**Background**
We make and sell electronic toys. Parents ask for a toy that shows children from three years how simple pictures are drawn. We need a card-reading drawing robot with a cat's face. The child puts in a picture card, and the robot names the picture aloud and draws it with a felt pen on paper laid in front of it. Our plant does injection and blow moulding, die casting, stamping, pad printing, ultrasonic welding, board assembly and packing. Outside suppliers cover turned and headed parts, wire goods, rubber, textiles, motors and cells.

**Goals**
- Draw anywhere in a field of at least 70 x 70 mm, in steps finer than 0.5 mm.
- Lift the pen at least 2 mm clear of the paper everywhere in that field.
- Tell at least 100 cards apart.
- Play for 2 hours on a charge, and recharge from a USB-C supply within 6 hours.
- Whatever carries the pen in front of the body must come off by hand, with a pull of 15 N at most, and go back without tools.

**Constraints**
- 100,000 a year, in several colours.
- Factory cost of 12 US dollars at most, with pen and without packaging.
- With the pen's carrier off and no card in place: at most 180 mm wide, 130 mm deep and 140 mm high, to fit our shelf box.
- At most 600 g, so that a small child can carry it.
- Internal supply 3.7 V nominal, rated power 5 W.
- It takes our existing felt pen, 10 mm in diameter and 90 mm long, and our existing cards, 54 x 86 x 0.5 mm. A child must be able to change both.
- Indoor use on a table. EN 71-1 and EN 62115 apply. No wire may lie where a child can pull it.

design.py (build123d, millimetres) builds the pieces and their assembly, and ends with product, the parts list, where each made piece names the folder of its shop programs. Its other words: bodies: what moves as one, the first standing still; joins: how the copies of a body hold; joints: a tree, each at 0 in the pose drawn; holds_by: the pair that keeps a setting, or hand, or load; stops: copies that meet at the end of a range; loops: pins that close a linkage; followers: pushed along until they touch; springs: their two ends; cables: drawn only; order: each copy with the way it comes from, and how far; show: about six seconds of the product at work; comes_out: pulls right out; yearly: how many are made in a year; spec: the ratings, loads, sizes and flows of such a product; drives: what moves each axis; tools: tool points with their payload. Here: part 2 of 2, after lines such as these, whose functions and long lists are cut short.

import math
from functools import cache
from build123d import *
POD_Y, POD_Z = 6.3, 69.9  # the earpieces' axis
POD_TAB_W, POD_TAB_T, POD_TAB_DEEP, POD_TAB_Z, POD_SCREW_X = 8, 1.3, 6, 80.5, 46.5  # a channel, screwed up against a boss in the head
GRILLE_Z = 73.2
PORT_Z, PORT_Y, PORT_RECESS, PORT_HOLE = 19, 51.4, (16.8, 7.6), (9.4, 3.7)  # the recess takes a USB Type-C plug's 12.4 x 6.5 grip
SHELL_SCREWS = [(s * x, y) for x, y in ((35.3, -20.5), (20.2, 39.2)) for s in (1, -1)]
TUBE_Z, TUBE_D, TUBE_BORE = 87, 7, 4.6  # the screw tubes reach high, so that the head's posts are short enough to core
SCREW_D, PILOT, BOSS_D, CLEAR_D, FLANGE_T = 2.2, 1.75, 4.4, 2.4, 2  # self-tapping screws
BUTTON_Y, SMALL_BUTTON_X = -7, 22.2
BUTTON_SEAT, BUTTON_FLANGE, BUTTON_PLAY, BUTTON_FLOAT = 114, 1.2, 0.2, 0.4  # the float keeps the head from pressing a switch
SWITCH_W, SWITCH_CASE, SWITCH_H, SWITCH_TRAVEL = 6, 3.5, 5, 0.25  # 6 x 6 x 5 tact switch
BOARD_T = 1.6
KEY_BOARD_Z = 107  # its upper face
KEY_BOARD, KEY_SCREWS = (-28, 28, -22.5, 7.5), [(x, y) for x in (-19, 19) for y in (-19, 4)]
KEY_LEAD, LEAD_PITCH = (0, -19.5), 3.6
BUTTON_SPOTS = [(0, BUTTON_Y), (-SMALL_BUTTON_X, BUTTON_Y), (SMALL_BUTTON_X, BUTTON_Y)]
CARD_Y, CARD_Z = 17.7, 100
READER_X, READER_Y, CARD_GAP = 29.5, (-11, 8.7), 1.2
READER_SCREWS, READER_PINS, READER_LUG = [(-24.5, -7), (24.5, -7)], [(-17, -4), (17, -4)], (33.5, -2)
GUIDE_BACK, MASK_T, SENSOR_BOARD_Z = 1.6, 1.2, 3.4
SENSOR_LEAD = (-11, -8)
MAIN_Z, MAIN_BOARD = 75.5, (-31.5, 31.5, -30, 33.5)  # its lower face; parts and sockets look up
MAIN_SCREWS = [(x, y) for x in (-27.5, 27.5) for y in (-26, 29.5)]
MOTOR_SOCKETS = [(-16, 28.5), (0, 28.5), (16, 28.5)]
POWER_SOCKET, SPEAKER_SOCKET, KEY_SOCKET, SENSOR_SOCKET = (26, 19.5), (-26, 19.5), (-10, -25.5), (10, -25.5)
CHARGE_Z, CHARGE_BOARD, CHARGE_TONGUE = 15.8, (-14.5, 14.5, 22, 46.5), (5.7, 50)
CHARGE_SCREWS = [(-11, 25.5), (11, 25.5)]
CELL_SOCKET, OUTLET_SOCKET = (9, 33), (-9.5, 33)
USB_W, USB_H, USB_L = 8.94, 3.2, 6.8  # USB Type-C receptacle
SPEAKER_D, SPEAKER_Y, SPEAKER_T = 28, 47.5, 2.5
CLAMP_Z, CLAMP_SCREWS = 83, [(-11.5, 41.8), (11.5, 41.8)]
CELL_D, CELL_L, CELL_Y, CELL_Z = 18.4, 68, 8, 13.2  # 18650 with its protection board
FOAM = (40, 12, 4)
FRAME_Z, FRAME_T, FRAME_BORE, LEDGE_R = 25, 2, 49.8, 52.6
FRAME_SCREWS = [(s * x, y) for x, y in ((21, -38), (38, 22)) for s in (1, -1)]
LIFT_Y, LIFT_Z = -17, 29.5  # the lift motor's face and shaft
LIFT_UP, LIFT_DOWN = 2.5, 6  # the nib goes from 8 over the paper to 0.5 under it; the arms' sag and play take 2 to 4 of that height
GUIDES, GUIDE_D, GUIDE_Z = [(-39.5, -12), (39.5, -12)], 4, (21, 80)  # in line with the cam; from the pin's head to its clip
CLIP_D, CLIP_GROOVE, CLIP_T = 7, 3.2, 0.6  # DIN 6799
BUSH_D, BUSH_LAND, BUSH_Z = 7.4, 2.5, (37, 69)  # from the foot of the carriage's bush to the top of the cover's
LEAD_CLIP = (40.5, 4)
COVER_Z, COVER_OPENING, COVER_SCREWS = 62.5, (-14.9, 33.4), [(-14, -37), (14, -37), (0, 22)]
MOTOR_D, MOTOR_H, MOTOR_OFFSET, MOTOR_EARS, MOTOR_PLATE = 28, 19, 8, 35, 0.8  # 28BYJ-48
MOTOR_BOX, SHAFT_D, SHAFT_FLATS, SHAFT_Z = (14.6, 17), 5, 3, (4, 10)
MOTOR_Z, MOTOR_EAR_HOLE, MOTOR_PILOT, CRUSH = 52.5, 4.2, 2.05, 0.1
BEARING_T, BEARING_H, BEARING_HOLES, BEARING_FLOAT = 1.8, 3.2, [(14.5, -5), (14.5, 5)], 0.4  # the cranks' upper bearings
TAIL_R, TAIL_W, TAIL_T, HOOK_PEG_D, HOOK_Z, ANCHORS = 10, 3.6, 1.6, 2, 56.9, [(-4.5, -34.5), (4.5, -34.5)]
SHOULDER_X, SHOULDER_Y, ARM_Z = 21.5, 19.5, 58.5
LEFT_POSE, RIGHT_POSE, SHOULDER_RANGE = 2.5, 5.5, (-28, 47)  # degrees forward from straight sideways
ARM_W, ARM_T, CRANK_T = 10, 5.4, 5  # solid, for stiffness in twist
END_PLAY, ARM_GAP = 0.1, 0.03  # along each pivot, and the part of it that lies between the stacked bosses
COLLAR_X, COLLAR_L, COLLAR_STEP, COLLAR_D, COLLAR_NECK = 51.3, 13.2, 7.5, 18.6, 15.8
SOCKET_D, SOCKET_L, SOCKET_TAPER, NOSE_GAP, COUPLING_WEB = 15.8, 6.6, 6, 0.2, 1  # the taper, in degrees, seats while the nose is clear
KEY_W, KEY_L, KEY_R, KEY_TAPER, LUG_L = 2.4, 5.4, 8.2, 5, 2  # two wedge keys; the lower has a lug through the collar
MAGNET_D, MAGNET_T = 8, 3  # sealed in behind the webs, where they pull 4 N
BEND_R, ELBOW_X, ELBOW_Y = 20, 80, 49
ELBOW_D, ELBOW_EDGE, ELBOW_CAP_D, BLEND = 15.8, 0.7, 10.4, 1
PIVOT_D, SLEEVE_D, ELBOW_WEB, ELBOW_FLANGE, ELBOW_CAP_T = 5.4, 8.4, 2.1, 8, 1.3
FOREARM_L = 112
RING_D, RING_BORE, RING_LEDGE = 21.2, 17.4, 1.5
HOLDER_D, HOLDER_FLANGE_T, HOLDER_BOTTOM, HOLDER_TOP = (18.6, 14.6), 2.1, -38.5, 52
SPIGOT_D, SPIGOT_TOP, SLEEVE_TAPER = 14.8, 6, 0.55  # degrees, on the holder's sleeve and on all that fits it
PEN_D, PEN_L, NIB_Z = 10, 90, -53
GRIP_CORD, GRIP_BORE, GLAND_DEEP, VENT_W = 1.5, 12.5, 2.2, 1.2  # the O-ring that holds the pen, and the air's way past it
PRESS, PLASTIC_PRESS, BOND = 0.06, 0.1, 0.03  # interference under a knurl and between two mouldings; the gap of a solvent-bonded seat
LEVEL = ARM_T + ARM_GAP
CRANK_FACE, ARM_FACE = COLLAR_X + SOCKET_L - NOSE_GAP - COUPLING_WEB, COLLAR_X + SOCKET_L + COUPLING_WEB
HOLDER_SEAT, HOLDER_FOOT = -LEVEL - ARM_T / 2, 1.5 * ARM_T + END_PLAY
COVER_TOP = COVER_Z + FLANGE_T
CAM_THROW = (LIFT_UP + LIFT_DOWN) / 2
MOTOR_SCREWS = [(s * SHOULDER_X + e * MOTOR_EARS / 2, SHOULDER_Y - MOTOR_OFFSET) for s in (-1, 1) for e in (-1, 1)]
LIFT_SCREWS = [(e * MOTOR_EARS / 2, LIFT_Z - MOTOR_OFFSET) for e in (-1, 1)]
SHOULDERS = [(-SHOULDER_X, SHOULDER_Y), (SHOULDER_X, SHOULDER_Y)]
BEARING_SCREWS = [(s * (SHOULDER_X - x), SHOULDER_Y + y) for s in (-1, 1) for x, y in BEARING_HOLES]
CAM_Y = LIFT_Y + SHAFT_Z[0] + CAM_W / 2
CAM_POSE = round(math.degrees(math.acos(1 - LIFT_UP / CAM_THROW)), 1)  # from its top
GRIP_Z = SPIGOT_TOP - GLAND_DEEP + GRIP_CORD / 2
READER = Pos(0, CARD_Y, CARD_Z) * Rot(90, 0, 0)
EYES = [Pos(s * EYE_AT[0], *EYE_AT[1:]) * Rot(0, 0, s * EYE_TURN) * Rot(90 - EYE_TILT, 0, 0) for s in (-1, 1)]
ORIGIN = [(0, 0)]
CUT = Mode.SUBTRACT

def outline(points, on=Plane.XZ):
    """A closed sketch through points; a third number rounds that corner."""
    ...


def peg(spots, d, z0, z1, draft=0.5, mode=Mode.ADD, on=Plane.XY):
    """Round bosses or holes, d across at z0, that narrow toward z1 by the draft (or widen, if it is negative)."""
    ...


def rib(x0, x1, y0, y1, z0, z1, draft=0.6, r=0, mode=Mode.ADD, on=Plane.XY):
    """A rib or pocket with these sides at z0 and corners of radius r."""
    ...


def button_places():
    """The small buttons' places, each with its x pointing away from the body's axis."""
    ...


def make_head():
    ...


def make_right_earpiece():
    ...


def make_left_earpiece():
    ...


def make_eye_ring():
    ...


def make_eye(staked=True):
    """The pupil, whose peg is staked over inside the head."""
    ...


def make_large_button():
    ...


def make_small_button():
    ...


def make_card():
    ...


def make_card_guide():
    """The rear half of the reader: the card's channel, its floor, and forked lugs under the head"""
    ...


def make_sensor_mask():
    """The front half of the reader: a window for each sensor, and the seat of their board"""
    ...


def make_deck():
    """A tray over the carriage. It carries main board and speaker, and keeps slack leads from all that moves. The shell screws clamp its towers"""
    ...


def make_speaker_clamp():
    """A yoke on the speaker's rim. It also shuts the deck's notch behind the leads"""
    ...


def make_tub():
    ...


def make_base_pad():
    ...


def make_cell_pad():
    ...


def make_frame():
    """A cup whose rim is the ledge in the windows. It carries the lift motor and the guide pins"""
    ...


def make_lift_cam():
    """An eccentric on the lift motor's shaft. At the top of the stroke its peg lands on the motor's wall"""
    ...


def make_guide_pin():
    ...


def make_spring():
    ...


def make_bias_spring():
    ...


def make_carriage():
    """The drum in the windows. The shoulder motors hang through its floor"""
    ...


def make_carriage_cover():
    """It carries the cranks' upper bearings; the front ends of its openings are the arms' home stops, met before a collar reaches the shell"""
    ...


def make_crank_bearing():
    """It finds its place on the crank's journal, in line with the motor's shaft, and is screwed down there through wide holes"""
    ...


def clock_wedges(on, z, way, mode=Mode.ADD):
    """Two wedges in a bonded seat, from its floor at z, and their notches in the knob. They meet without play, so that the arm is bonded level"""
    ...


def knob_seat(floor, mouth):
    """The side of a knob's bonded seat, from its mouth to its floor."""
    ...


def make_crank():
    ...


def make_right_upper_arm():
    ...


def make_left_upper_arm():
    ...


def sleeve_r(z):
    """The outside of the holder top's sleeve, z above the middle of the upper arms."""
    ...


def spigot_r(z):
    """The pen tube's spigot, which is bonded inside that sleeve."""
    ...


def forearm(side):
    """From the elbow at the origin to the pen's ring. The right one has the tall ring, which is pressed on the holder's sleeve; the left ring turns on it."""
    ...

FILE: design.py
def make_right_forearm():
    return forearm(1)


def make_left_forearm():
    return forearm(-1)


def make_elbow_cap():
    """Its top is at z = 0. It is bonded on a ledge well above the screw's flange, and its lower chamfer traps spare cement."""
    r = ELBOW_CAP_D / 2 - 0.1
    with BuildPart() as cap:
        revolve(outline([(0, 0), (r - 0.15, 0), (r, -0.15), (r, 0.3 - ELBOW_CAP_T), (r - 0.3, -ELBOW_CAP_T), (0, -ELBOW_CAP_T)]))
    return cap.part


def socket_r(z):
    """The coupling's taper, z from its mouth. Cap and collar share it."""
    return SOCKET_D / 2 - z * math.tan(math.radians(SOCKET_TAPER))


def wedge_keys(room=0.0, mode=Mode.ADD):
    """The coupling's keys, or with room at their tops and ends, its keyways. Their flanks close together with the taper."""
    for s, height, length in ((1, KEY_R, KEY_L), (-1, KEY_R, KEY_L), (-1, COLLAR_D / 2 - 0.1 + 2 * room, LUG_L)):
        ends = []
        for z in (0, length + 4 * room):
            half, top = KEY_W / 2 - z * math.tan(math.radians(KEY_TAPER)), height + room - z * math.tan(math.radians(1))
            ends.append(outline([(-half, s * 7), (half, s * 7), (half, s * top), (-half, s * top)], Plane.XY.offset(z)))
        loft(ends, ruled=True, mode=mode)


def make_collar():
    """From its mouth at z = 0: a keyed socket for the crank, a web, and the seat of the upper arm."""
    r, neck, web = COLLAR_D / 2, COLLAR_NECK / 2, ARM_FACE - COLLAR_X
    with BuildPart() as collar:
        outside = [(r - 0.08, 0), (r, COLLAR_STEP - 0.8), (r - 0.05, COLLAR_STEP, 0.6), (neck + 0.06, COLLAR_STEP), (neck, COLLAR_L, 0.3)]
        revolve(outline([*outside, *knob_seat(web, COLLAR_L), (0, SOCKET_L), (socket_r(SOCKET_L), SOCKET_L), (socket_r(0), 0)]))
        wedge_keys(0.08, CUT)
        clock_wedges(Plane.XY, web, 1)
    return collar.part


def make_magnet_cap():
    """It shuts the crank's magnet in, and is the taper that the collar sits on."""
    nose, floor = SOCKET_L - NOSE_GAP, CRANK_FACE - COLLAR_X
    with BuildPart() as cap:
        revolve(outline([*knob_seat(floor, 0), (0, nose), (socket_r(nose), nose, 0.5), (socket_r(0), 0)]))
        wedge_keys()
        clock_wedges(Plane.XY, floor, -1)
    return cap.part


def make_pen_tube():
    """Heights are from the middle of the upper arms. Its spigot is bonded inside the holder top's sleeve, whose wall keeps the cement from the pivot."""
    seat, under, top, gland, bore = HOLDER_SEAT, HOLDER_SEAT - HOLDER_FLANGE_T, SPIGOT_TOP, SPIGOT_TOP - GLAND_DEEP, PEN_D / 2 + 0.2
    with BuildPart() as tube:
        outside = [(6.5, HOLDER_BOTTOM, 0.8), (7, under), (RING_D / 2 - 0.03, under, 0.3), (RING_D / 2, seat)]
        spigot = [(spigot_r(seat), seat), (spigot_r(top - 0.5), top - 0.5), (spigot_r(top) - 0.3, top), (GRIP_BORE / 2, top), (GRIP_BORE / 2, gland)]
        revolve(outline([*outside, *spigot, (bore + 0.12, gland), (bore, seat), (bore + 0.28, HOLDER_BOTTOM)]))
        for k in range(6):  # ribs that guide the pen
            for end in (seat - 9, seat + 9):
                rib(PEN_D / 2 + 0.05, bore + 0.6, -0.7, 0.7, seat, end, on=Plane.XY.rotated((0, 0, 60 * k + 30)))
        rib(-SPIGOT_D, SPIGOT_D, -VENT_W / 2, VENT_W / 2, gland - 1, top, -1, mode=CUT)  # vents behind and under the O-ring
    return tube.part


def make_holder_top():
    """Its sleeve passes down through both rings."""
    (foot, crown), end = [d / 2 for d in HOLDER_D], HOLDER_SEAT + RING_LEDGE
    ceiling, stop, ribs = HOLDER_TOP - 1.6, NIB_Z + PEN_L, SPIGOT_TOP + 0.15
    with BuildPart() as room:
        seat = [(spigot_r(z) + BOND, z) for z in (ribs, end + 0.3)]
        revolve(outline([(0, ceiling), (crown - 1.5, ceiling - 0.8), *seat, (seat[1][0] + 0.2, end), (0, end)]))
        for k in range(6):  # ribs that shut the O-ring in, centre the pen and set its depth
            rib(3, foot, -0.45, 0.45, ribs, HOLDER_TOP, -0.5, mode=CUT, on=Plane.XY.rotated((0, 0, 60 * k + 30)))
        peg(ORIGIN, PEN_D + 0.1, stop, ribs, -1)
    with BuildPart() as top:
        with BuildSketch(Plane.XZ) as side:
            with BuildLine():
                sleeve = [(sleeve_r(end) - 0.25, end), (sleeve_r(end + 0.5), end + 0.5), (sleeve_r(HOLDER_FOOT), HOLDER_FOOT)]
                Polyline((0, HOLDER_TOP), (0, end), *sleeve, (foot, HOLDER_FOOT), (crown, HOLDER_TOP - 1.3))
                TangentArc((0, HOLDER_TOP), (crown, HOLDER_TOP - 1.3), tangent=(1, 0))
            make_face()
            fillet(side.vertices().sort_by_distance((crown, HOLDER_TOP - 1.3, 0))[0], 1.2)
        revolve()
        add(room.part, mode=CUT)
    return top.part


# ---- Circuit boards, bare


def board(box, holes, tongue=None):
    x0, x1, y0, y1 = box
    with BuildPart() as plate:
        with BuildSketch():
            with Locations(((x0 + x1) / 2, (y0 + y1) / 2)):
                RectangleRounded(x1 - x0, y1 - y0, 2)
            if tongue:
                with Locations((0, tongue[1] - 4)):
                    RectangleRounded(2 * tongue[0], 8, 0.5)
            with Locations(*holes):
                Circle(CLEAR_D / 2, mode=CUT)
        extrude(amount=BOARD_T)
    return plate.part


def make_main_board():
    return board(MAIN_BOARD, MAIN_SCREWS)


def make_key_board():
    return board(KEY_BOARD, KEY_SCREWS)


def make_sensor_board():
    return board((-28, 28, *READER_Y), READER_SCREWS)


def make_charge_board():
    return board(CHARGE_BOARD, CHARGE_SCREWS, CHARGE_TONGUE)


# ---- Bought parts


def make_screw(d, length, flange=0):
    """A pan-head screw for plastics, with a flange if one is given."""
    r, h = 0.95 * d, 1.7 if flange else 0.83 * d
    head = [(flange / 2, 0), (flange / 2, 0.5), (r, 0.5)] if flange else [(r, 0)]
    with BuildPart() as screw:
        revolve(outline([(0, -length), (0.09 * d, -length), (d / 2, 0.8 * d - length), (d / 2, 0), *head, (r, 0.58 * h), (0.64 * d, h), (0, h)]))
        for x, y in ((d / 2, 0.25), (0.25, d / 2)):
            rib(-x, x, -y, y, h, h / 2, 5, mode=CUT)
    return screw.part


def make_stepper():
    """28BYJ-48: its face is at z = 0 and its shaft on the z axis."""
    y = -MOTOR_OFFSET
    with BuildPart() as motor:
        peg([(0, y)], MOTOR_D, 0, -MOTOR_H, 0)
        chamfer(motor.edges().sort_by(Axis.Z)[0], 0.6)
        with BuildSketch(), Locations((0, y)):
            SlotCenterToCenter(MOTOR_EARS, 7)
            with GridLocations(MOTOR_EARS, 0, 2, 1):
                Circle(MOTOR_EAR_HOLE / 2, mode=CUT)
        extrude(amount=-MOTOR_PLATE)
        rib(-MOTOR_BOX[0] / 2, MOTOR_BOX[0] / 2, y - MOTOR_BOX[1], y, -0.5, -17, 0)
        peg(ORIGIN, 9, 0, 1.5, 0)
        peg(ORIGIN, SHAFT_D + 0.06, 1.5, -5, 0, CUT)
    return motor.part


def make_stepper_shaft():
    with BuildPart() as shaft:
        peg(ORIGIN, SHAFT_D, -5, SHAFT_Z[1], 0)
        for s in (1, -1):
            rib(-3, 3, s * SHAFT_FLATS / 2, s * 3, *SHAFT_Z, 0, mode=CUT)
    return shaft.part


def make_magnet():
    with BuildPart() as magnet:
        peg(ORIGIN, MAGNET_D, 0, MAGNET_T, 0)
        chamfer(magnet.edges().filter_by(GeomType.CIRCLE), 0.15)
    return magnet.part


def make_clip():
    """An E-clip whose mouth looks along x."""
    with BuildPart() as clip:
        with BuildSketch():
            Circle(CLIP_D / 2)
            Circle(CLIP_GROOVE / 2, mode=CUT)
            Polygon((0, -1.35), (2, -1.35), (4, -1.5), (4, 1.5), (2, 1.35), (0, 1.35), align=None, mode=CUT)
        extrude(amount=CLIP_T)
    return clip.part


def make_pen_grip():
    with BuildPart() as ring:
        Torus((PEN_D + GRIP_CORD) / 2, GRIP_CORD / 2)
    return ring.part


def make_cell():
    with BuildPart() as cell:
        peg(ORIGIN, CELL_D, 0, CELL_L, 0)
        chamfer(cell.edges().filter_by(GeomType.CIRCLE), 0.5)
    return cell.part


def make_speaker():
    r = SPEAKER_D / 2
    with BuildPart() as speaker:
        revolve(outline([(0, 0.5), (4, 1.2), (r - 1.5, 0.4), (r - 1.5, 0), (r, 0), (r, SPEAKER_T), (6.5, SPEAKER_T), (6.5, SPEAKER_T + 2.7), (0, SPEAKER_T + 2.7)]))
    return speaker.part


def make_switch():
    with BuildPart() as case:
        rib(-SWITCH_W / 2, SWITCH_W / 2, -SWITCH_W / 2, SWITCH_W / 2, 0, SWITCH_CASE, 0)
        peg(ORIGIN, 3.6, SWITCH_CASE, 1.5 - SWITCH_TRAVEL, 0, CUT)
    return case.part


def make_switch_plunger():
    with BuildPart() as plunger:
        peg(ORIGIN, 3.5, 1.5, SWITCH_H, 0)
    return plunger.part


def make_usb_socket():
    """Its mouth looks along +y, at y = 0."""
    with BuildPart() as socket:
        rib(-USB_W / 2, USB_W / 2, 0, USB_H, 0, USB_L, 0, 1.3, on=Plane.XZ)
        rib(-4.17, 4.17, 0.32, 2.88, 0, 6.2, 0, 1.1, CUT, Plane.XZ)
        rib(-3.35, 3.35, 1.25, 1.95, 1.5, 6.3, 0, on=Plane.XZ)
    return socket.part


def connector_size(pins, pitch):
    """Half length, half width, and heights of header and plug: JST XH at 2.5 pitch, PH at 2."""
    return ((pins - 1) * pitch / 2 + pitch - 0.05, *((2.85, 7, 9.8) if pitch == 2.5 else (2.25, 6, 8)))


def make_header(pins, pitch):
    x, y, h, _ = connector_size(pins, pitch)
    with BuildPart() as header:
        rib(-x, x, -y, y, 0, h, 0)
        rib(-x + 0.6, x - 0.6, -y + 0.6, y - 0.6, 2, h, 0, mode=CUT)
        rib(-0.8, 0.8, -y, 0, 2, h, 0, mode=CUT)  # keyway
    return header.part


def make_plug(pins, pitch):
    x, y, _, h = connector_size(pins, pitch)
    with BuildPart() as plug:
        rib(-x + 0.62, x - 0.62, -y + 0.62, y - 0.62, 2, h, 0)
        rib(-0.7, 0.7, -y, 0, 2.5, h, 0)
    return plug.part


def make_pen():
    """The barrel of a 10 x 90 felt pen whose tip is at z = 0."""
    r = PEN_D / 2
    with BuildPart() as pen:
        revolve(outline([(0, 9), (1.75, 9), (1.75, 4.8), (2.6, 4.8, 0.4), (2.7, 11), (3.7, 12.8), (3.8, 17), (r, 18), (r, PEN_L, 0.8), (0, PEN_L)]))
    return pen.part


def make_nib():
    with BuildPart() as nib:
        revolve(outline([(0, 0), (0.6, 0.1), (1.75, 2.8, 4), (1.75, 9), (0, 9)]))
    return nib.part


# ---- Where the links stand


def elbow_at(side, angle):
    v = Vector(ELBOW_X, -ELBOW_Y).rotate(Axis.Z, -angle)
    return Vector(side * (SHOULDER_X + v.X), SHOULDER_Y + v.Y)


def shoulder_angles(x, y):
    """The left and right shoulder's turn from the pose as drawn that brings the pen to x, y, elbows out."""
    upper, turns = math.hypot(ELBOW_X, ELBOW_Y), []
    for side, pose in ((-1, LEFT_POSE), (1, RIGHT_POSE)):
        out, forward = side * x - SHOULDER_X, SHOULDER_Y - y
        reach = math.hypot(out, forward)
        spread = math.acos((upper**2 + reach**2 - FOREARM_L**2) / (2 * upper * reach))
        turns.append(round(math.degrees(math.atan2(forward, out) - spread - math.atan2(ELBOW_Y, ELBOW_X)) - pose, 2))
    return dict(zip(("left shoulder", "right shoulder"), turns))


LEFT_ELBOW, RIGHT_ELBOW = elbow_at(-1, LEFT_POSE), elbow_at(1, RIGHT_POSE)
SPAN = RIGHT_ELBOW - LEFT_ELBOW
PEN_AT = LEFT_ELBOW + SPAN / 2 + SPAN.normalized().rotate(Axis.Z, -90) * math.sqrt(FOREARM_L**2 - SPAN.length**2 / 4)
PEN = Pos(PEN_AT.X, PEN_AT.Y, ARM_Z)
ARM_TURNS = (180 + LEFT_POSE, -RIGHT_POSE)
ARMS = [Pos(x, y, ARM_Z) * Rot(0, 0, turn) for (x, y), turn in zip(SHOULDERS, ARM_TURNS)]
FOREARMS = [Pos(e.X, e.Y, ARM_Z + z) * Rot(0, 0, math.degrees(math.atan2((PEN_AT - e).Y, (PEN_AT - e).X))) for e, z in ((LEFT_ELBOW, LEVEL), (RIGHT_ELBOW, -LEVEL))]
FLIP = Rot(0, 180, 0)
ELBOWS = [FOREARMS[0], FOREARMS[1] * FLIP]  # z points out of the cap
ALONG_X = Plane.YZ.location
LIFT = Plane((0, LIFT_Y, LIFT_Z), (-1, 0, 0), (0, 1, 0)).location
CAM = LIFT * Rot(0, 0, CAM_POSE)
HOOKS = [(arm * Pos(-TAIL_R, 0, HOOK_Z - ARM_Z)).position for arm in ARMS]
BIAS_SPANS = [hook - Vector(*at, HOOK_Z) for at, hook in zip(ANCHORS, HOOKS)]
BIAS = [Plane((*at, HOOK_Z), (0, 0, 1), span).location for at, span in zip(ANCHORS, BIAS_SPANS)]
BIAS_L = round(sum(span.length for span in BIAS_SPANS) / 2, 1)


def on_main(x, y):
    return Pos(x, y, MAIN_Z + BOARD_T)


def on_charge(x, y):
    return Pos(x, y, CHARGE_Z + BOARD_T)


if __name__ == "__main__":
    screw, long_screw, motor_screw, elbow_screw = make_screw(SCREW_D, 6.5), make_screw(SCREW_D, 9.5), make_screw(2.6, 8, 6.5), make_screw(SCREW_D, 5.5, ELBOW_FLANGE)
    eye_ring, eye, small_button, switch, plunger = make_eye_ring(), make_eye(), make_small_button(), make_switch(), make_switch_plunger()
    stepper, shaft, guide_pin, spring, clip = make_stepper(), make_stepper_shaft(), make_guide_pin(), make_spring(), make_clip()
    magnet, magnet_cap, collar, elbow_cap = make_magnet(), make_magnet_cap(), make_collar(), make_elbow_cap()
    crank_bearing, bias_spring = make_crank_bearing(), make_bias_spring()
    motor_header, motor_plug, pair_header, pair_plug = make_header(5, 2.5), make_plug(5, 2.5), make_header(2, 2), make_plug(2, 2)
    pairs = [on_main(*POWER_SOCKET), on_main(*SPEAKER_SOCKET), on_charge(*OUTLET_SOCKET)]
    assembly = Compound(children=[
        Pos() * make_tub(),  # Tub-1
        Pos() * make_head(),  # Head-1
        Pos() * make_base_pad(),  # Base pad-1
        Pos() * make_left_earpiece(),  # Left earpiece-1
        Pos() * make_right_earpiece(),  # Right earpiece-1
        *[place * eye_ring for place in EYES],  # Eye ring
        *[place * eye for place in EYES],  # Eye
        Pos(0, BUTTON_Y) * make_large_button(),  # Large button-1
        *[place * small_button for place in button_places()],  # Small button
        Pos(0, 0, KEY_BOARD_Z - BOARD_T) * make_key_board(),  # Key board-1
        *[Pos(x, y, KEY_BOARD_Z) * switch for x, y in BUTTON_SPOTS],  # Switch
        *[Pos(x, y, KEY_BOARD_Z) * plunger for x, y in BUTTON_SPOTS],  # Switch plunger
        READER * make_card(),  # Card-1
        READER * make_card_guide(),  # Card guide-1
        READER * make_sensor_mask(),  # Sensor mask-1
        READER * Pos(0, 0, SENSOR_BOARD_Z + BOARD_T) * FLIP * make_sensor_board(),  # Sensor board-1
        Pos(0, SPEAKER_Y, GRILLE_Z) * Rot(90, 0, 0) * make_speaker(),  # Speaker-1
        Pos() * make_speaker_clamp(),  # Speaker clamp-1
        Pos() * make_deck(),  # Deck-1
        Pos(0, 0, MAIN_Z) * make_main_board(),  # Main board-1
        *[on_main(*at) * motor_header for at in MOTOR_SOCKETS],  # Motor header
        *[on_main(*at) * motor_plug for at in MOTOR_SOCKETS],  # Motor plug
        *[place * pair_header for place in pairs],  # Two-way header
        *[place * pair_plug for place in pairs],  # Two-way plug
        on_main(*KEY_SOCKET) * make_header(4, 2),  # Key header-1
        on_main(*KEY_SOCKET) * make_plug(4, 2),  # Key plug-1
        on_main(*SENSOR_SOCKET) * make_header(5, 2),  # Sensor header-1
        on_main(*SENSOR_SOCKET) * make_plug(5, 2),  # Sensor plug-1
        Pos(0, 0, CHARGE_Z) * make_charge_board(),  # Charge board-1
        on_charge(0, PORT_Y - 0.2) * make_usb_socket(),  # USB socket-1
        on_charge(*CELL_SOCKET) * make_header(3, 2),  # Cell header-1
        on_charge(*CELL_SOCKET) * make_plug(3, 2),  # Cell plug-1
        Pos(-CELL_L / 2, CELL_Y, CELL_Z) * ALONG_X * make_cell(),  # Cell-1
        Pos(0, CELL_Y, FRAME_Z - FOAM[2]) * make_cell_pad(),  # Cell pad-1
        Pos() * make_frame(),  # Frame-1
        *[place * stepper for place in (*[Pos(x, y, MOTOR_Z) for x, y in SHOULDERS], LIFT)],  # Stepper
        *[place * shaft for place in (*[arm * Pos(0, 0, MOTOR_Z - ARM_Z) for arm in ARMS], CAM)],  # Stepper shaft
        CAM * Pos(0, 0, SHAFT_Z[0]) * make_lift_cam(),  # Lift cam-1
        *[Pos(x, y, GUIDE_Z[0]) * guide_pin for x, y in GUIDES],  # Guide pin
        *[Pos(x, y, GUIDE_Z[1]) * Rot(0, 0, -90) * clip for x, y in GUIDES],  # Clip
        *[Pos(x, y, BUSH_Z[1]) * spring for x, y in GUIDES],  # Spring
        Pos() * make_carriage(),  # Carriage-1
        Pos() * make_carriage_cover(),  # Carriage cover-1
        *[arm * make_crank() for arm in ARMS],  # Crank
        *[Pos(x, y, COVER_TOP) * Rot(0, 0, turn) * crank_bearing for (x, y), turn in zip(SHOULDERS, (0, 180))],  # Crank bearing
        *[place * bias_spring for place in BIAS],  # Bias spring
        *[arm * Pos(x, 0) * ALONG_X * magnet for x in (CRANK_FACE - MAGNET_T, ARM_FACE) for arm in ARMS],  # Magnet
        *[arm * Pos(COLLAR_X, 0) * ALONG_X * magnet_cap for arm in ARMS],  # Magnet cap
        *[arm * Pos(COLLAR_X, 0) * ALONG_X * collar for arm in ARMS],  # Collar
        ARMS[0] * make_left_upper_arm(),  # Left upper arm-1
        ARMS[1] * make_right_upper_arm(),  # Right upper arm-1
        FOREARMS[0] * make_left_forearm(),  # Left forearm-1
        FOREARMS[1] * make_right_forearm(),  # Right forearm-1
        *[place * Pos(0, 0, ELBOW_WEB + END_PLAY - ARM_GAP - ARM_T / 2) * elbow_screw for place in ELBOWS],  # Elbow screw
        *[place * Pos(0, 0, ARM_T / 2) * elbow_cap for place in ELBOWS],  # Elbow cap
        PEN * make_pen_tube(),  # Pen tube-1
        PEN * make_holder_top(),  # Holder top-1
        PEN * Pos(0, 0, GRIP_Z) * make_pen_grip(),  # Pen grip-1
        PEN * Pos(0, 0, NIB_Z) * make_pen(),  # Pen-1
        PEN * Pos(0, 0, NIB_Z) * make_nib(),  # Nib-1
        *[Pos(x, y, TUBE_Z - FLANGE_T) * FLIP * long_screw for x, y in SHELL_SCREWS],  # Shell screw
        *[Pos(s * POD_SCREW_X, POD_Y, POD_TAB_Z - POD_TAB_T - 0.04) * FLIP * screw for s in (-1, 1)],  # Earpiece screw
        *[Pos(x, y, KEY_BOARD_Z - BOARD_T) * FLIP * screw for x, y in KEY_SCREWS],  # Key board screw
        *[READER * Pos(x, y, SENSOR_BOARD_Z + BOARD_T) * long_screw for x, y in READER_SCREWS],  # Reader screw

        *[Pos(s * READER_LUG[0], CARD_Y - READER_LUG[1], CARD_Z - FLANGE_T) * FLIP * screw for s in (-1, 1)],  # Guide screw
        *[Pos(x, y, CLAMP_Z + FLANGE_T) * screw for x, y in CLAMP_SCREWS],  # Clamp screw
        *[on_main(*at) * screw for at in MAIN_SCREWS],  # Main board screw
        *[on_charge(*at) * screw for at in CHARGE_SCREWS],  # Charge board screw
        *[Pos(x, y, FRAME_Z + FRAME_T) * long_screw for x, y in FRAME_SCREWS],  # Frame screw
        *[Pos(x, LIFT_Y - MOTOR_PLATE, z) * Rot(90, 0, 0) * motor_screw for x, z in LIFT_SCREWS],  # Lift motor screw
        *[Pos(x, y, MOTOR_Z) * motor_screw for x, y in MOTOR_SCREWS],  # Shoulder motor screw
        *[Pos(x, y, COVER_TOP) * screw for x, y in COVER_SCREWS],  # Cover screw
        *[Pos(x, y, COVER_TOP + BEARING_T) * screw for x, y in BEARING_SCREWS],  # Bearing screw
    ])

PINK, PURPLE = "#ff7f9f plastic", "#c68be0 plastic"
STEPPER = "28BYJ-48 geared stepper motor 5 V 1 W, 64:1, 34 mN m"
SWITCH = "tact switch 6 x 6 x 5, 1.6 N, with its own return spring"


def moulded(name, finish=PINK, material="ABS", **more):
    return {name: {"folder": name.lower().replace(" ", "_"), "material": material, "finish": finish, **more}}


def copies(name, count):
    return [f"{name}-{k + 1}" for k in range(count)]


def put(names, way=(0, 0, 1), travel=30):
    return {"put": [names] if isinstance(names, str) else names, "from": [round(v, 5) for v in way], "travel": travel}


def heading(place, way=(0, 0, 1)):
    """A direction of a placed piece, in the product's frame."""
    return (place * Pos(way)).position - place.position


def flange_screw(d, length, pitch, grams):
    return {"bought": f"flange-head self-tapping screw {d} x {length}, cross recess", "finish": "zinc steel", "material": "steel", "grams": grams,
            "threads": [{"male": True, "d": d, "pitch": -pitch, "from": [0, 0, 0], "to": [0, 0, -length]}]}


def connector(name, kind, grams):
    return {f"{name} {part}": {"bought": f"JST {kind} connector, header and keyed plug", "finish": "white plastic", "material": "PA6", "grams": grams} for part in ("header", "plug")}


def cam_at(nib):
    """The cam's turn from the pose as drawn that brings the nib to this height over the paper."""
    drop = LIFT_UP + ARM_Z + NIB_Z - nib
    return round(math.degrees(math.acos(1 - drop / CAM_THROW)) - CAM_POSE, 1)


HOUSE = [(-32, -108), (-32, -127), (-32, -146), (0, -146), (32, -146), (32, -127), (32, -108), (16, -94), (0, -80), (-16, -94), (-32, -108), (0, -108), (32, -108)]
DOOR = [(-8, -146), (-8, -124), (8, -124), (8, -146)]
PEN_DOWN, PEN_UP = cam_at(0), cam_at(7.8)


def stroke(points, seconds):
    start = [{"move": shoulder_angles(*points[0]), "seconds": 0.5}, {"move": {"lift cam": PEN_DOWN}, "seconds": 0.6}]
    return [*start, *[{"move": shoulder_angles(*p), "seconds": seconds, "steady": True} for p in points[1:]], {"move": {"lift cam": PEN_UP}, "seconds": 0.6}]


SIGNAL_CORE, SUPPLY_CORE = 0.9, 1.3  # 28 and 24 AWG
MOTOR_CORES = ("blue", "pink", "yellow", "orange", "red")
SENSOR_CORES = ("red", "black", "white", "yellow", "blue")  # pins 1 to 5: supply, ground, data, clock, load


def lead(colours, pitches, leaves, points, enters, on_carriage=0, d=SIGNAL_CORE):
    """A bundle of cores through points, the first of which may ride on the carriage. It fans out to its terminals' pitches at both ends."""
    spots, count = [Vector(p) for p in points], len(colours)
    ways = [Vector(leaves), *[((c - b).normalized() + (b - a).normalized()).normalized() for a, b, c in zip(spots, spots[1:], spots[2:])], Vector(enters)]
    sides = [Vector(0, 1, 0) if ways[0].X else Vector(1, 0, 0)]
    for way in ways[1:-1]:
        sides.append((sides[-1] - way * sides[-1].dot(way)).normalized())
    radius, cores = d / 2 / math.sin(math.pi / count), []
    for n, colour in enumerate(colours):
        place, turn = n - (count - 1) / 2, 2 * math.pi * n / count
        shifts = [(side * math.cos(turn) + side.cross(way) * math.sin(turn)) * radius for side, way in zip(sides, ways)]
        shifts = [sides[0] * place * pitches[0], *shifts[1:], Vector(place * pitches[1], 0, 0)]
        through = [["carriage" if k < on_carriage else "body", p + shift, way] for k, (p, shift, way) in enumerate(zip(spots, shifts, ways))]
        cores.append({"d": d, "finish": f"{colour} plastic", "through": through})
    return cores


def shoulder_lead(side):
    """Through the fins under the carriage, with a slack bight for the lift, and up through the notches of carriage and deck"""
    way = [(SHOULDER_X, SHOULDER_Y - MOTOR_OFFSET - MOTOR_BOX[1], 38), (27, -11.5, 38), (35.5, -5.5, 38.5), (*LEAD_CLIP, 38.5), (40, 13, 38.5), (32, 27, 35), (20, 31, 33), (9, 36, 42),
           (3.4, 37, 56), (3, 36.5, 72), (3, 36.5, 85), (7, 33.5, 93), (13.5, 30, 93.5)]
    return lead(MOTOR_CORES, (1.2, 2.5), (0, -1, 0), [*[(side * x, y, z) for x, y, z in way], (*MOTOR_SOCKETS[1 + side], XH_END)], DOWN, on_carriage=5)


UP, DOWN = (0, 0, 1), (0, 0, -1)
XH_END, PH_END, CHARGE_END = MAIN_Z + BOARD_T + connector_size(5, 2.5)[3], MAIN_Z + BOARD_T + connector_size(2, 2)[3], CHARGE_Z + BOARD_T + connector_size(2, 2)[3]
OUT = [heading(arm, (1, 0, 0)) for arm in ARMS]
IN = [-way for way in OUT]
BUTTONS = {"draw key": "Large button-1", "left key": "Small button-1", "right key": "Small button-2"}
MAIN_HEADERS = [*copies("Motor header", 3), *copies("Two-way header", 2), "Key header-1", "Sensor header-1"]
CHARGE_HEADERS = ["Two-way header-3", "Cell header-1"]
SCREWS = {"2.2x6.5": ("Earpiece", "Key board", "Guide", "Clamp", "Main board", "Charge board", "Cover", "Bearing"), "2.2x9.5": ("Shell", "Reader", "Frame")}

product = {
    "name": "Card-reading drawing robot",
    "yearly": 100000,
    "pieces": {
        **moulded("Tub"), **moulded("Head"), **moulded("Left earpiece"), **moulded("Right earpiece"),
        **moulded("Eye ring", "#f6e6c8 plastic"), **moulded("Eye", "#1c1c20 plastic", set=True),
        **moulded("Large button", PURPLE), **moulded("Small button", PURPLE),
        **moulded("Card guide", "black plastic"), **moulded("Sensor mask", "black plastic"), **moulded("Speaker clamp", "black plastic"),
        **moulded("Deck", PURPLE), **moulded("Frame", PURPLE), **moulded("Carriage", PURPLE), **moulded("Carriage cover", PURPLE),
        **moulded("Lift cam", "white plastic", "acetal (POM)"), **moulded("Crank bearing", "white plastic", "acetal (POM)"),
        **moulded("Crank"), **moulded("Magnet cap", PURPLE), **moulded("Collar", PURPLE),
        **moulded("Left upper arm"), **moulded("Right upper arm"), **moulded("Left forearm"), **moulded("Right forearm"),
        **moulded("Elbow cap"), **moulded("Pen tube"), **moulded("Holder top"),
        "Base pad": {"folder": "base_pad", "material": "rubber", "finish": "grey rubber"},
        "Cell pad": {"folder": "cell_pad", "material": "foam", "finish": "black foam"},
        "Card": {"folder": "card", "material": "card", "finish": "#c4ebfa paint"},
        "Guide pin": {"folder": "guide_pin", "material": "cold-heading steel C10C", "finish": "nickel"},
        "Spring": {"folder": "spring", "material": "stainless steel 304", "finish": "stainless steel"},
        "Bias spring": {"folder": "bias_spring", "material": "stainless steel 304", "finish": "stainless steel"},
        **{f"{name} board": {"folder": f"{name.lower()}_board", "material": "FR4", "finish": "green plastic"} for name in ("Main", "Key", "Sensor", "Charge")},
        "Stepper": {"bought": STEPPER, "finish": "zinc steel", "material": "steel", "grams": 33},
        "Stepper shaft": {"bought": STEPPER, "finish": "brass", "material": "brass", "grams": 2},
        "Switch": {"bought": SWITCH, "finish": "black plastic", "material": "PA6", "grams": 0.25},
        "Switch plunger": {"bought": SWITCH, "finish": "black plastic", "material": "PA6", "grams": 0.05},
        "Cell": {"bought": "18650 lithium-ion cell 3.7 V 2400 mAh with protection circuit, thermistor and lead", "finish": "blue plastic", "material": "steel", "grams": 46},
        "Speaker": {"bought": "speaker 28 mm, 8 ohm 1 W", "finish": "blackened steel", "material": "steel", "grams": 6},
        "USB socket": {"bought": "USB Type-C receptacle, 6 pins, 5 V 3 A", "finish": "stainless steel", "material": "stainless steel", "grams": 0.6},
        **connector("Motor", "XH 5-way", 0.5), **connector("Two-way", "PH 2-way", 0.15), **connector("Cell", "PH 3-way", 0.2),
        **connector("Key", "PH 4-way", 0.25), **connector("Sensor", "PH 5-way", 0.3),
        "Magnet": {"bought": f"MAGNET {MAGNET_D}x{MAGNET_T}"},
        "Pen": {"bought": "felt pen 10 x 90", "finish": "white plastic", "material": "PP", "grams": 4.7},
        "Nib": {"bought": "felt pen 10 x 90", "finish": "black plastic", "material": "felt", "grams": 0.1},
        "Pen grip": {"bought": "ORING 10x1.5"},
        "Clip": {"bought": "DIN6799 3.2"},
        "Elbow screw": flange_screw(SCREW_D, 5.5, 0.99, 0.4), "Lift motor screw": flange_screw(2.6, 8, 1.15, 0.5), "Shoulder motor screw": flange_screw(2.6, 8, 1.15, 0.5),
        **{f"{name} screw": {"bought": f"TAPPING {size}"} for size, names in SCREWS.items() for name in names},
    },
    "bodies": {
        "body": ["Tub-1"],
        "cam": ["Lift cam-1", "Stepper shaft-3"],
        "carriage": ["Carriage-1", "Carriage cover-1", "Stepper-1", "Stepper-2", *copies("Shoulder motor screw", 4), *copies("Cover screw", 3),
                     *copies("Crank bearing", 2), *copies("Bearing screw", 4), *copies("Bias spring", 2)],
        **{f"{side.lower()} arm": [f"{side} upper arm-1", f"Magnet-{k + 2}", *[f"{name}-{k}" for name in ("Crank", "Stepper shaft", "Magnet", "Magnet cap", "Collar", "Elbow screw")]] for k, side in ((1, "Left"), (2, "Right"))},
        "left forearm": ["Left forearm-1", "Elbow cap-1"],
        "right forearm": ["Right forearm-1", "Elbow cap-2", "Pen tube-1", "Holder top-1", "Pen grip-1", "Pen-1", "Nib-1"],
        **{key: [cap, f"Switch plunger-{k + 1}"] for k, (key, cap) in enumerate(BUTTONS.items())},
        "card": ["Card-1"],
    },
    "joins": [
        ["Base pad-1", "Tub-1", "glue"], ["Cell pad-1", "Frame-1", "glue"],
        *[[f"Eye-{k}", "Head-1", "stake"] for k in (1, 2)],
        *[[name, "Key board-1", "solder"] for name in copies("Switch", 3)],
        *[[name, "Main board-1", "solder"] for name in MAIN_HEADERS],
        *[[name, "Charge board-1", "solder"] for name in (*CHARGE_HEADERS, "USB socket-1")],
        *[join for k in (1, 2) for join in ([f"Guide pin-{k}", "Frame-1", "press"], [f"Clip-{k}", f"Guide pin-{k}", "snap"])],
        ["Lift cam-1", "Stepper shaft-3", "press"],
        # The sealed magnets pull through two webs and draw the collar onto its taper and wedge keys, which carry the arm
        *[join for k, side in ((1, "Left"), (2, "Right")) for join in (
            [f"Crank-{k}", f"Stepper shaft-{k}", "press"], [f"Magnet cap-{k}", f"Crank-{k}", "glue"], [f"Collar-{k}", f"{side} upper arm-1", "glue"],
            [f"Magnet-{k}", f"Magnet-{k + 2}", "magnet"], [f"Elbow cap-{k}", f"{side} forearm-1", "glue"])],
        ["Holder top-1", "Right forearm-1", "press"], ["Pen tube-1", "Holder top-1", "glue"],
        ["Pen-1", "Pen grip-1", "press"],  # a friction grip that a hand undoes to change the pen
    ],
    "joints": [
        {"name": "lift cam", "type": "hinge", "on": "body", "moves": "cam", "at": [0, CAM_Y, LIFT_Z], "axis": [0, 1, 0], "range": [-CAM_POSE, 180 - CAM_POSE]},
        {"name": "lift", "type": "slide", "on": "body", "moves": "carriage", "at": [*GUIDES[0], BUSH_Z[0]], "axis": UP, "range": [-LIFT_DOWN, LIFT_UP]},
        {"name": "left shoulder", "type": "hinge", "on": "carriage", "moves": "left arm", "at": [*SHOULDERS[0], ARM_Z], "axis": UP, "range": [a - LEFT_POSE for a in SHOULDER_RANGE]},
        {"name": "right shoulder", "type": "hinge", "on": "carriage", "moves": "right arm", "at": [*SHOULDERS[1], ARM_Z], "axis": DOWN, "range": [a - RIGHT_POSE for a in SHOULDER_RANGE]},
        # The elbows have no range of their own: the shoulders set them through the loop
        {"name": "left elbow", "type": "hinge", "on": "left arm", "moves": "left forearm", "at": FOREARMS[0].position, "axis": UP},
        {"name": "right elbow", "type": "hinge", "on": "right arm", "moves": "right forearm", "at": FOREARMS[1].position, "axis": DOWN},
        *[{"name": key, "type": "slide", "on": "body", "moves": key, "at": [*BUTTON_SPOTS[k], BUTTON_SEAT], "axis": DOWN, "range": [-BUTTON_FLOAT, SWITCH_TRAVEL],
           "holds_by": [f"Switch-{k + 1}", f"Switch plunger-{k + 1}"]} for k, key in enumerate(BUTTONS)],
        {"name": "card", "type": "slide", "on": "body", "moves": "card", "at": [0, CARD_Y, CARD_Z], "axis": UP, "range": [0, 35], "comes_out": True},
    ],
    "loops": [{"between": ["left forearm", "right forearm"], "at": [PEN_AT.X, PEN_AT.Y, ARM_Z + LEVEL], "axis": UP}],
    "followers": [{"joint": "lift", "between": ["Carriage-1", "Lift cam-1"], "toward": -1}],
    "stops": [
        *[stop for k, (key, cap) in enumerate(BUTTONS.items()) for stop in (
            {"joint": key, "at": -BUTTON_FLOAT, "between": [cap, "Head-1"]}, {"joint": key, "at": SWITCH_TRAVEL, "between": [f"Switch plunger-{k + 1}", f"Switch-{k + 1}"]})],
        {"joint": "lift cam", "at": -CAM_POSE, "between": ["Lift cam-1", "Frame-1"]},
        {"joint": "card", "at": 0, "between": ["Card-1", "Card guide-1"]},
    ],
    "springs": [
        *[{"copy": f"Spring-{k + 1}", "from": ["carriage", [x, y, BUSH_Z[1]]], "to": ["body", [x, y, GUIDE_Z[1]]]} for k, (x, y) in enumerate(GUIDES)],
        *[{"copy": f"Bias spring-{k + 1}", "from": ["carriage", [*ANCHORS[k], HOOK_Z]], "to": [arm, HOOKS[k]]} for k, arm in enumerate(("left arm", "right arm"))],
    ],
    # Rails
    #   VBUS 5 V 0.6 A: USB socket, to the charger on the charge board.
    #   BAT 3.7 V 1.35 A (1.6 A on a low cell): the cell by its own three-core lead (plus, thermistor, minus), a 2 A fuse, then the two-core supply lead to main J5, with plus on pin 1 at both ends.
    #   +5V 0.9 A: stepped up from BAT behind a switch that the controller opens on the large key, when idle and on a low cell.
    #   +3V3 0.1 A: regulator from BAT, for controller, flash memory and, switched, the card sensors.
    # Loads
    #   Right, lift and left stepper, 0.2 A each: drivers U2, U3, U4, by five-core leads to J1, J2, J3. No brakes or encoders.
    #   Speaker, 1 W: amplifier U6, by a two-core lead to J4.
    #   Nine card sensors: shift register on their board, by a five-core lead to J6.
    #   Three keys: controller inputs, by a four-core lead to J7.
    "cables": [
        *shoulder_lead(-1), *shoulder_lead(1),
        *lead(MOTOR_CORES, (1.2, 2.5), (-1, 0, 0), [(-MOTOR_BOX[0] / 2, -25, 6.5), (-20, -21, 7), (-33, -10, 10), (-40.5, 4, 15), (-36, 16.5, 19.5), (-22, 24, 21.5), (-9, 28, 22.3), (-1, 34, 26), (0, 39, 38),
               (0, 38, 56), (0, 37, 72), (0, 37, 87), (0, 33, 93), (*MOTOR_SOCKETS[1], XH_END)], DOWN),
        *lead(("red", "white", "black"), (1.5, 2), (1, 0, 0), [(CELL_L / 2, CELL_Y - 3, 16.5), (40.5, 10.5, 17), (35, 17, 19), (24, 25, 20.5), (15, 34, 21.5), (11, 42, 24), (9.5, 44.5, 31), (9, 38.5, 36), (*CELL_SOCKET, 30), (*CELL_SOCKET, CHARGE_END)], DOWN, d=SUPPLY_CORE),
        *lead(("red", "black"), (2, 2), UP, [(*OUTLET_SOCKET, CHARGE_END), (-9, 35, 33), (-4, 42, 42), (4.5, 41.5, 52), (6.4, 37.5, 63), (6.4, 36.8, 73), (6.4, 36.8, 84), (11, 36, 89.5), (20, 32.3, 89.5), (25.5, 25, 88.7), (*POWER_SOCKET, PH_END)], DOWN, d=SUPPLY_CORE),
        *lead(("red", "black"), (2, 2), (0, -1, 0), [(-6.5, SPEAKER_Y - SPEAKER_T, 80.5), (-6.5, 40, 80.7), (-6.6, 36.8, 85), (-11, 36, 89.5), (-20, 32.3, 89.5), (-25.5, 25, 88.7), (*SPEAKER_SOCKET, PH_END)], DOWN),
        # The head's two leads let it be held 80 above its place; their slack lies in the deck's tray
        *lead(["grey"] * 4, (LEAD_PITCH, 2), DOWN, [(*KEY_LEAD, KEY_BOARD_Z - BOARD_T), (1, -17, 95), (2, -8, 86), (0, 4, 83), (-10, 11, 83), (-22, 9, 83), (-28.5, -2, 83), (-27, -16, 86), (-19, -25, 91.5), (*KEY_SOCKET, PH_END)], DOWN),
        # The sensor board faces the card, so its pads count toward -x and the lead makes half a turn
        *lead(SENSOR_CORES, (-LEAD_PITCH, 2), (0, -1, 0), [(-SENSOR_LEAD[0], CARD_Y - SENSOR_BOARD_Z - BOARD_T, CARD_Z + SENSOR_LEAD[1]), (9, 2, 90), (7.5, -11, 85.5), (12.5, -17, 83), (17, -10, 83), (17, 3, 83), (23, 9, 83), (28.5, 1, 83),
               (27, -16, 86), (19, -25, 91.5), (*SENSOR_SOCKET, PH_END)], DOWN),
    ],
    "drives": [{"joint": joint, "by": [f"Stepper-{k + 1}", f"Stepper shaft-{k + 1}"], "rated": 0.034, "peak": 0.04, "speed": 60}
               for k, joint in enumerate(("left shoulder", "right shoulder", "lift cam"))],
    "tools": [{"on": "Nib-1", "at": [PEN_AT.X, PEN_AT.Y, ARM_Z + NIB_Z], "payload_kg": 0.005}],
    "order": [
        {"put": ["Tub-1"]},
        put("Cell-1", UP, 60),
        {"group": "charger", "steps": [{"put": ["Charge board-1"]}, put("USB socket-1"), *[put(name) for name in CHARGE_HEADERS]]},
        {"put": ["@charger"], "path": [[0, -3, 0], [0, 0, 50]]}, put(copies("Charge board screw", 2), UP, 50), *[put(name.replace("header", "plug"), UP, 12) for name in CHARGE_HEADERS],
        {"group": "frame", "steps": [
            {"put": ["Frame-1"]}, put("Cell pad-1", DOWN), put(copies("Guide pin", 2), DOWN, 60),
            {"group": "lift", "steps": [{"put": ["Stepper-3", "Stepper shaft-3"]}, put("Lift cam-1", (0, 1, 0), 15)]},
            put("@lift", UP, 50), put(copies("Lift motor screw", 2), (0, -1, 0), 45)]},
        put("@frame", UP, 60), put(copies("Frame screw", 4), UP, 45),
        {"group": "carriage", "steps": [
            {"put": ["Carriage-1"]},
            *[put([f"Stepper-{k}", f"Stepper shaft-{k}"], UP, 35) for k in (1, 2)], put(copies("Shoulder motor screw", 4)),
            *[step for k in (1, 2) for step in (put(f"Crank-{k}"), put(f"Magnet-{k}", OUT[k - 1], 10), put(f"Magnet cap-{k}", OUT[k - 1], 15))],
            put(copies("Bias spring", 2)), put("Carriage cover-1"), put(copies("Cover screw", 3)), put(copies("Crank bearing", 2)), put(copies("Bearing screw", 4))]},
        put("@carriage", UP, 50), put(copies("Spring", 2)), put(copies("Clip", 2), (0, 1, 0), 8),
        {"group": "deck", "steps": [
            {"put": ["Deck-1"]},
            {"group": "controller", "steps": [{"put": ["Main board-1"]}, *[put(name) for name in MAIN_HEADERS]]},
            put("@controller"), put(copies("Main board screw", 4))]},
        put("@deck"), put("Speaker-1", UP, 35), put("Speaker clamp-1"), put(copies("Clamp screw", 2)),
        *[put(name, UP, 12) for name in (*copies("Motor plug", 3), *copies("Two-way plug", 2))],
        {"group": "head", "steps": [
            {"put": ["Head-1"]},
            *[put(f"{name}-{k + 1}", heading(place), 15) for k, place in enumerate(EYES) for name in ("Eye ring", "Eye")],
            put("Left earpiece-1", (-1, 0, 0)), put("Right earpiece-1", (1, 0, 0)), put(copies("Earpiece screw", 2), DOWN),
            put(list(BUTTONS.values()), DOWN, 75),
            {"group": "keys", "steps": [{"put": ["Key board-1"]}, *[put([f"Switch-{k}", f"Switch plunger-{k}"]) for k in (1, 2, 3)]]},
            put("@keys", DOWN, 65), put(copies("Key board screw", 4), DOWN, 60),
            {"group": "reader", "steps": [{"put": ["Card guide-1"]}, put("Sensor mask-1", (0, -1, 0)), put("Sensor board-1", (0, -1, 0)), put(copies("Reader screw", 2), (0, -1, 0))]},
            put("@reader", DOWN, 60), put(copies("Guide screw", 2), DOWN, 55)]},
        # One arm holds the head above the deck while the other plugs its two leads in
        put("Key plug-1", UP, 12), put("Sensor plug-1", UP, 12),
        put("@head", UP, 45), put(copies("Shell screw", 4), DOWN, 100), put("Base pad-1", DOWN, 10),
        *[step for k, side, way in ((1, "Left", UP), (2, "Right", DOWN)) for step in (
            {"group": f"{side} arm", "steps": [{"put": [f"{side} upper arm-1"]}, put(f"Magnet-{k + 2}", IN[k - 1], 10), put(f"Collar-{k}", IN[k - 1], 15)]},
            put(f"@{side} arm", OUT[k - 1], 15), put(f"{side} forearm-1", way, 15), put(f"Elbow screw-{k}", way, 15), put(f"Elbow cap-{k}", way, 10))],
        put("Holder top-1", UP, 20), {"group": "tube", "steps": [{"put": ["Pen tube-1"]}, put("Pen grip-1", UP, 10)]}, put("@tube", DOWN, 20),
        put(["Pen-1", "Nib-1"], DOWN, 80), put("Card-1", UP, 35),
    ],
    "show": [
        {"move": {"card": 30}, "seconds": 0.3}, {"move": {"card": 0}, "seconds": 0.4},
        {"move": {"draw key": SWITCH_TRAVEL}, "seconds": 0.1}, {"move": {"draw key": 0}, "seconds": 0.1},
        {"move": {"lift cam": PEN_UP}, "seconds": 0.2}, *stroke(HOUSE, 0.2), *stroke(DOOR, 0.2), {"move": {"left shoulder": 0, "right shoulder": 0, "lift cam": 0}, "seconds": 0.6},
    ],
    "spec": {"grams": 518, "volts": 3.7, "watts": 5, "run_hours": 2},
}
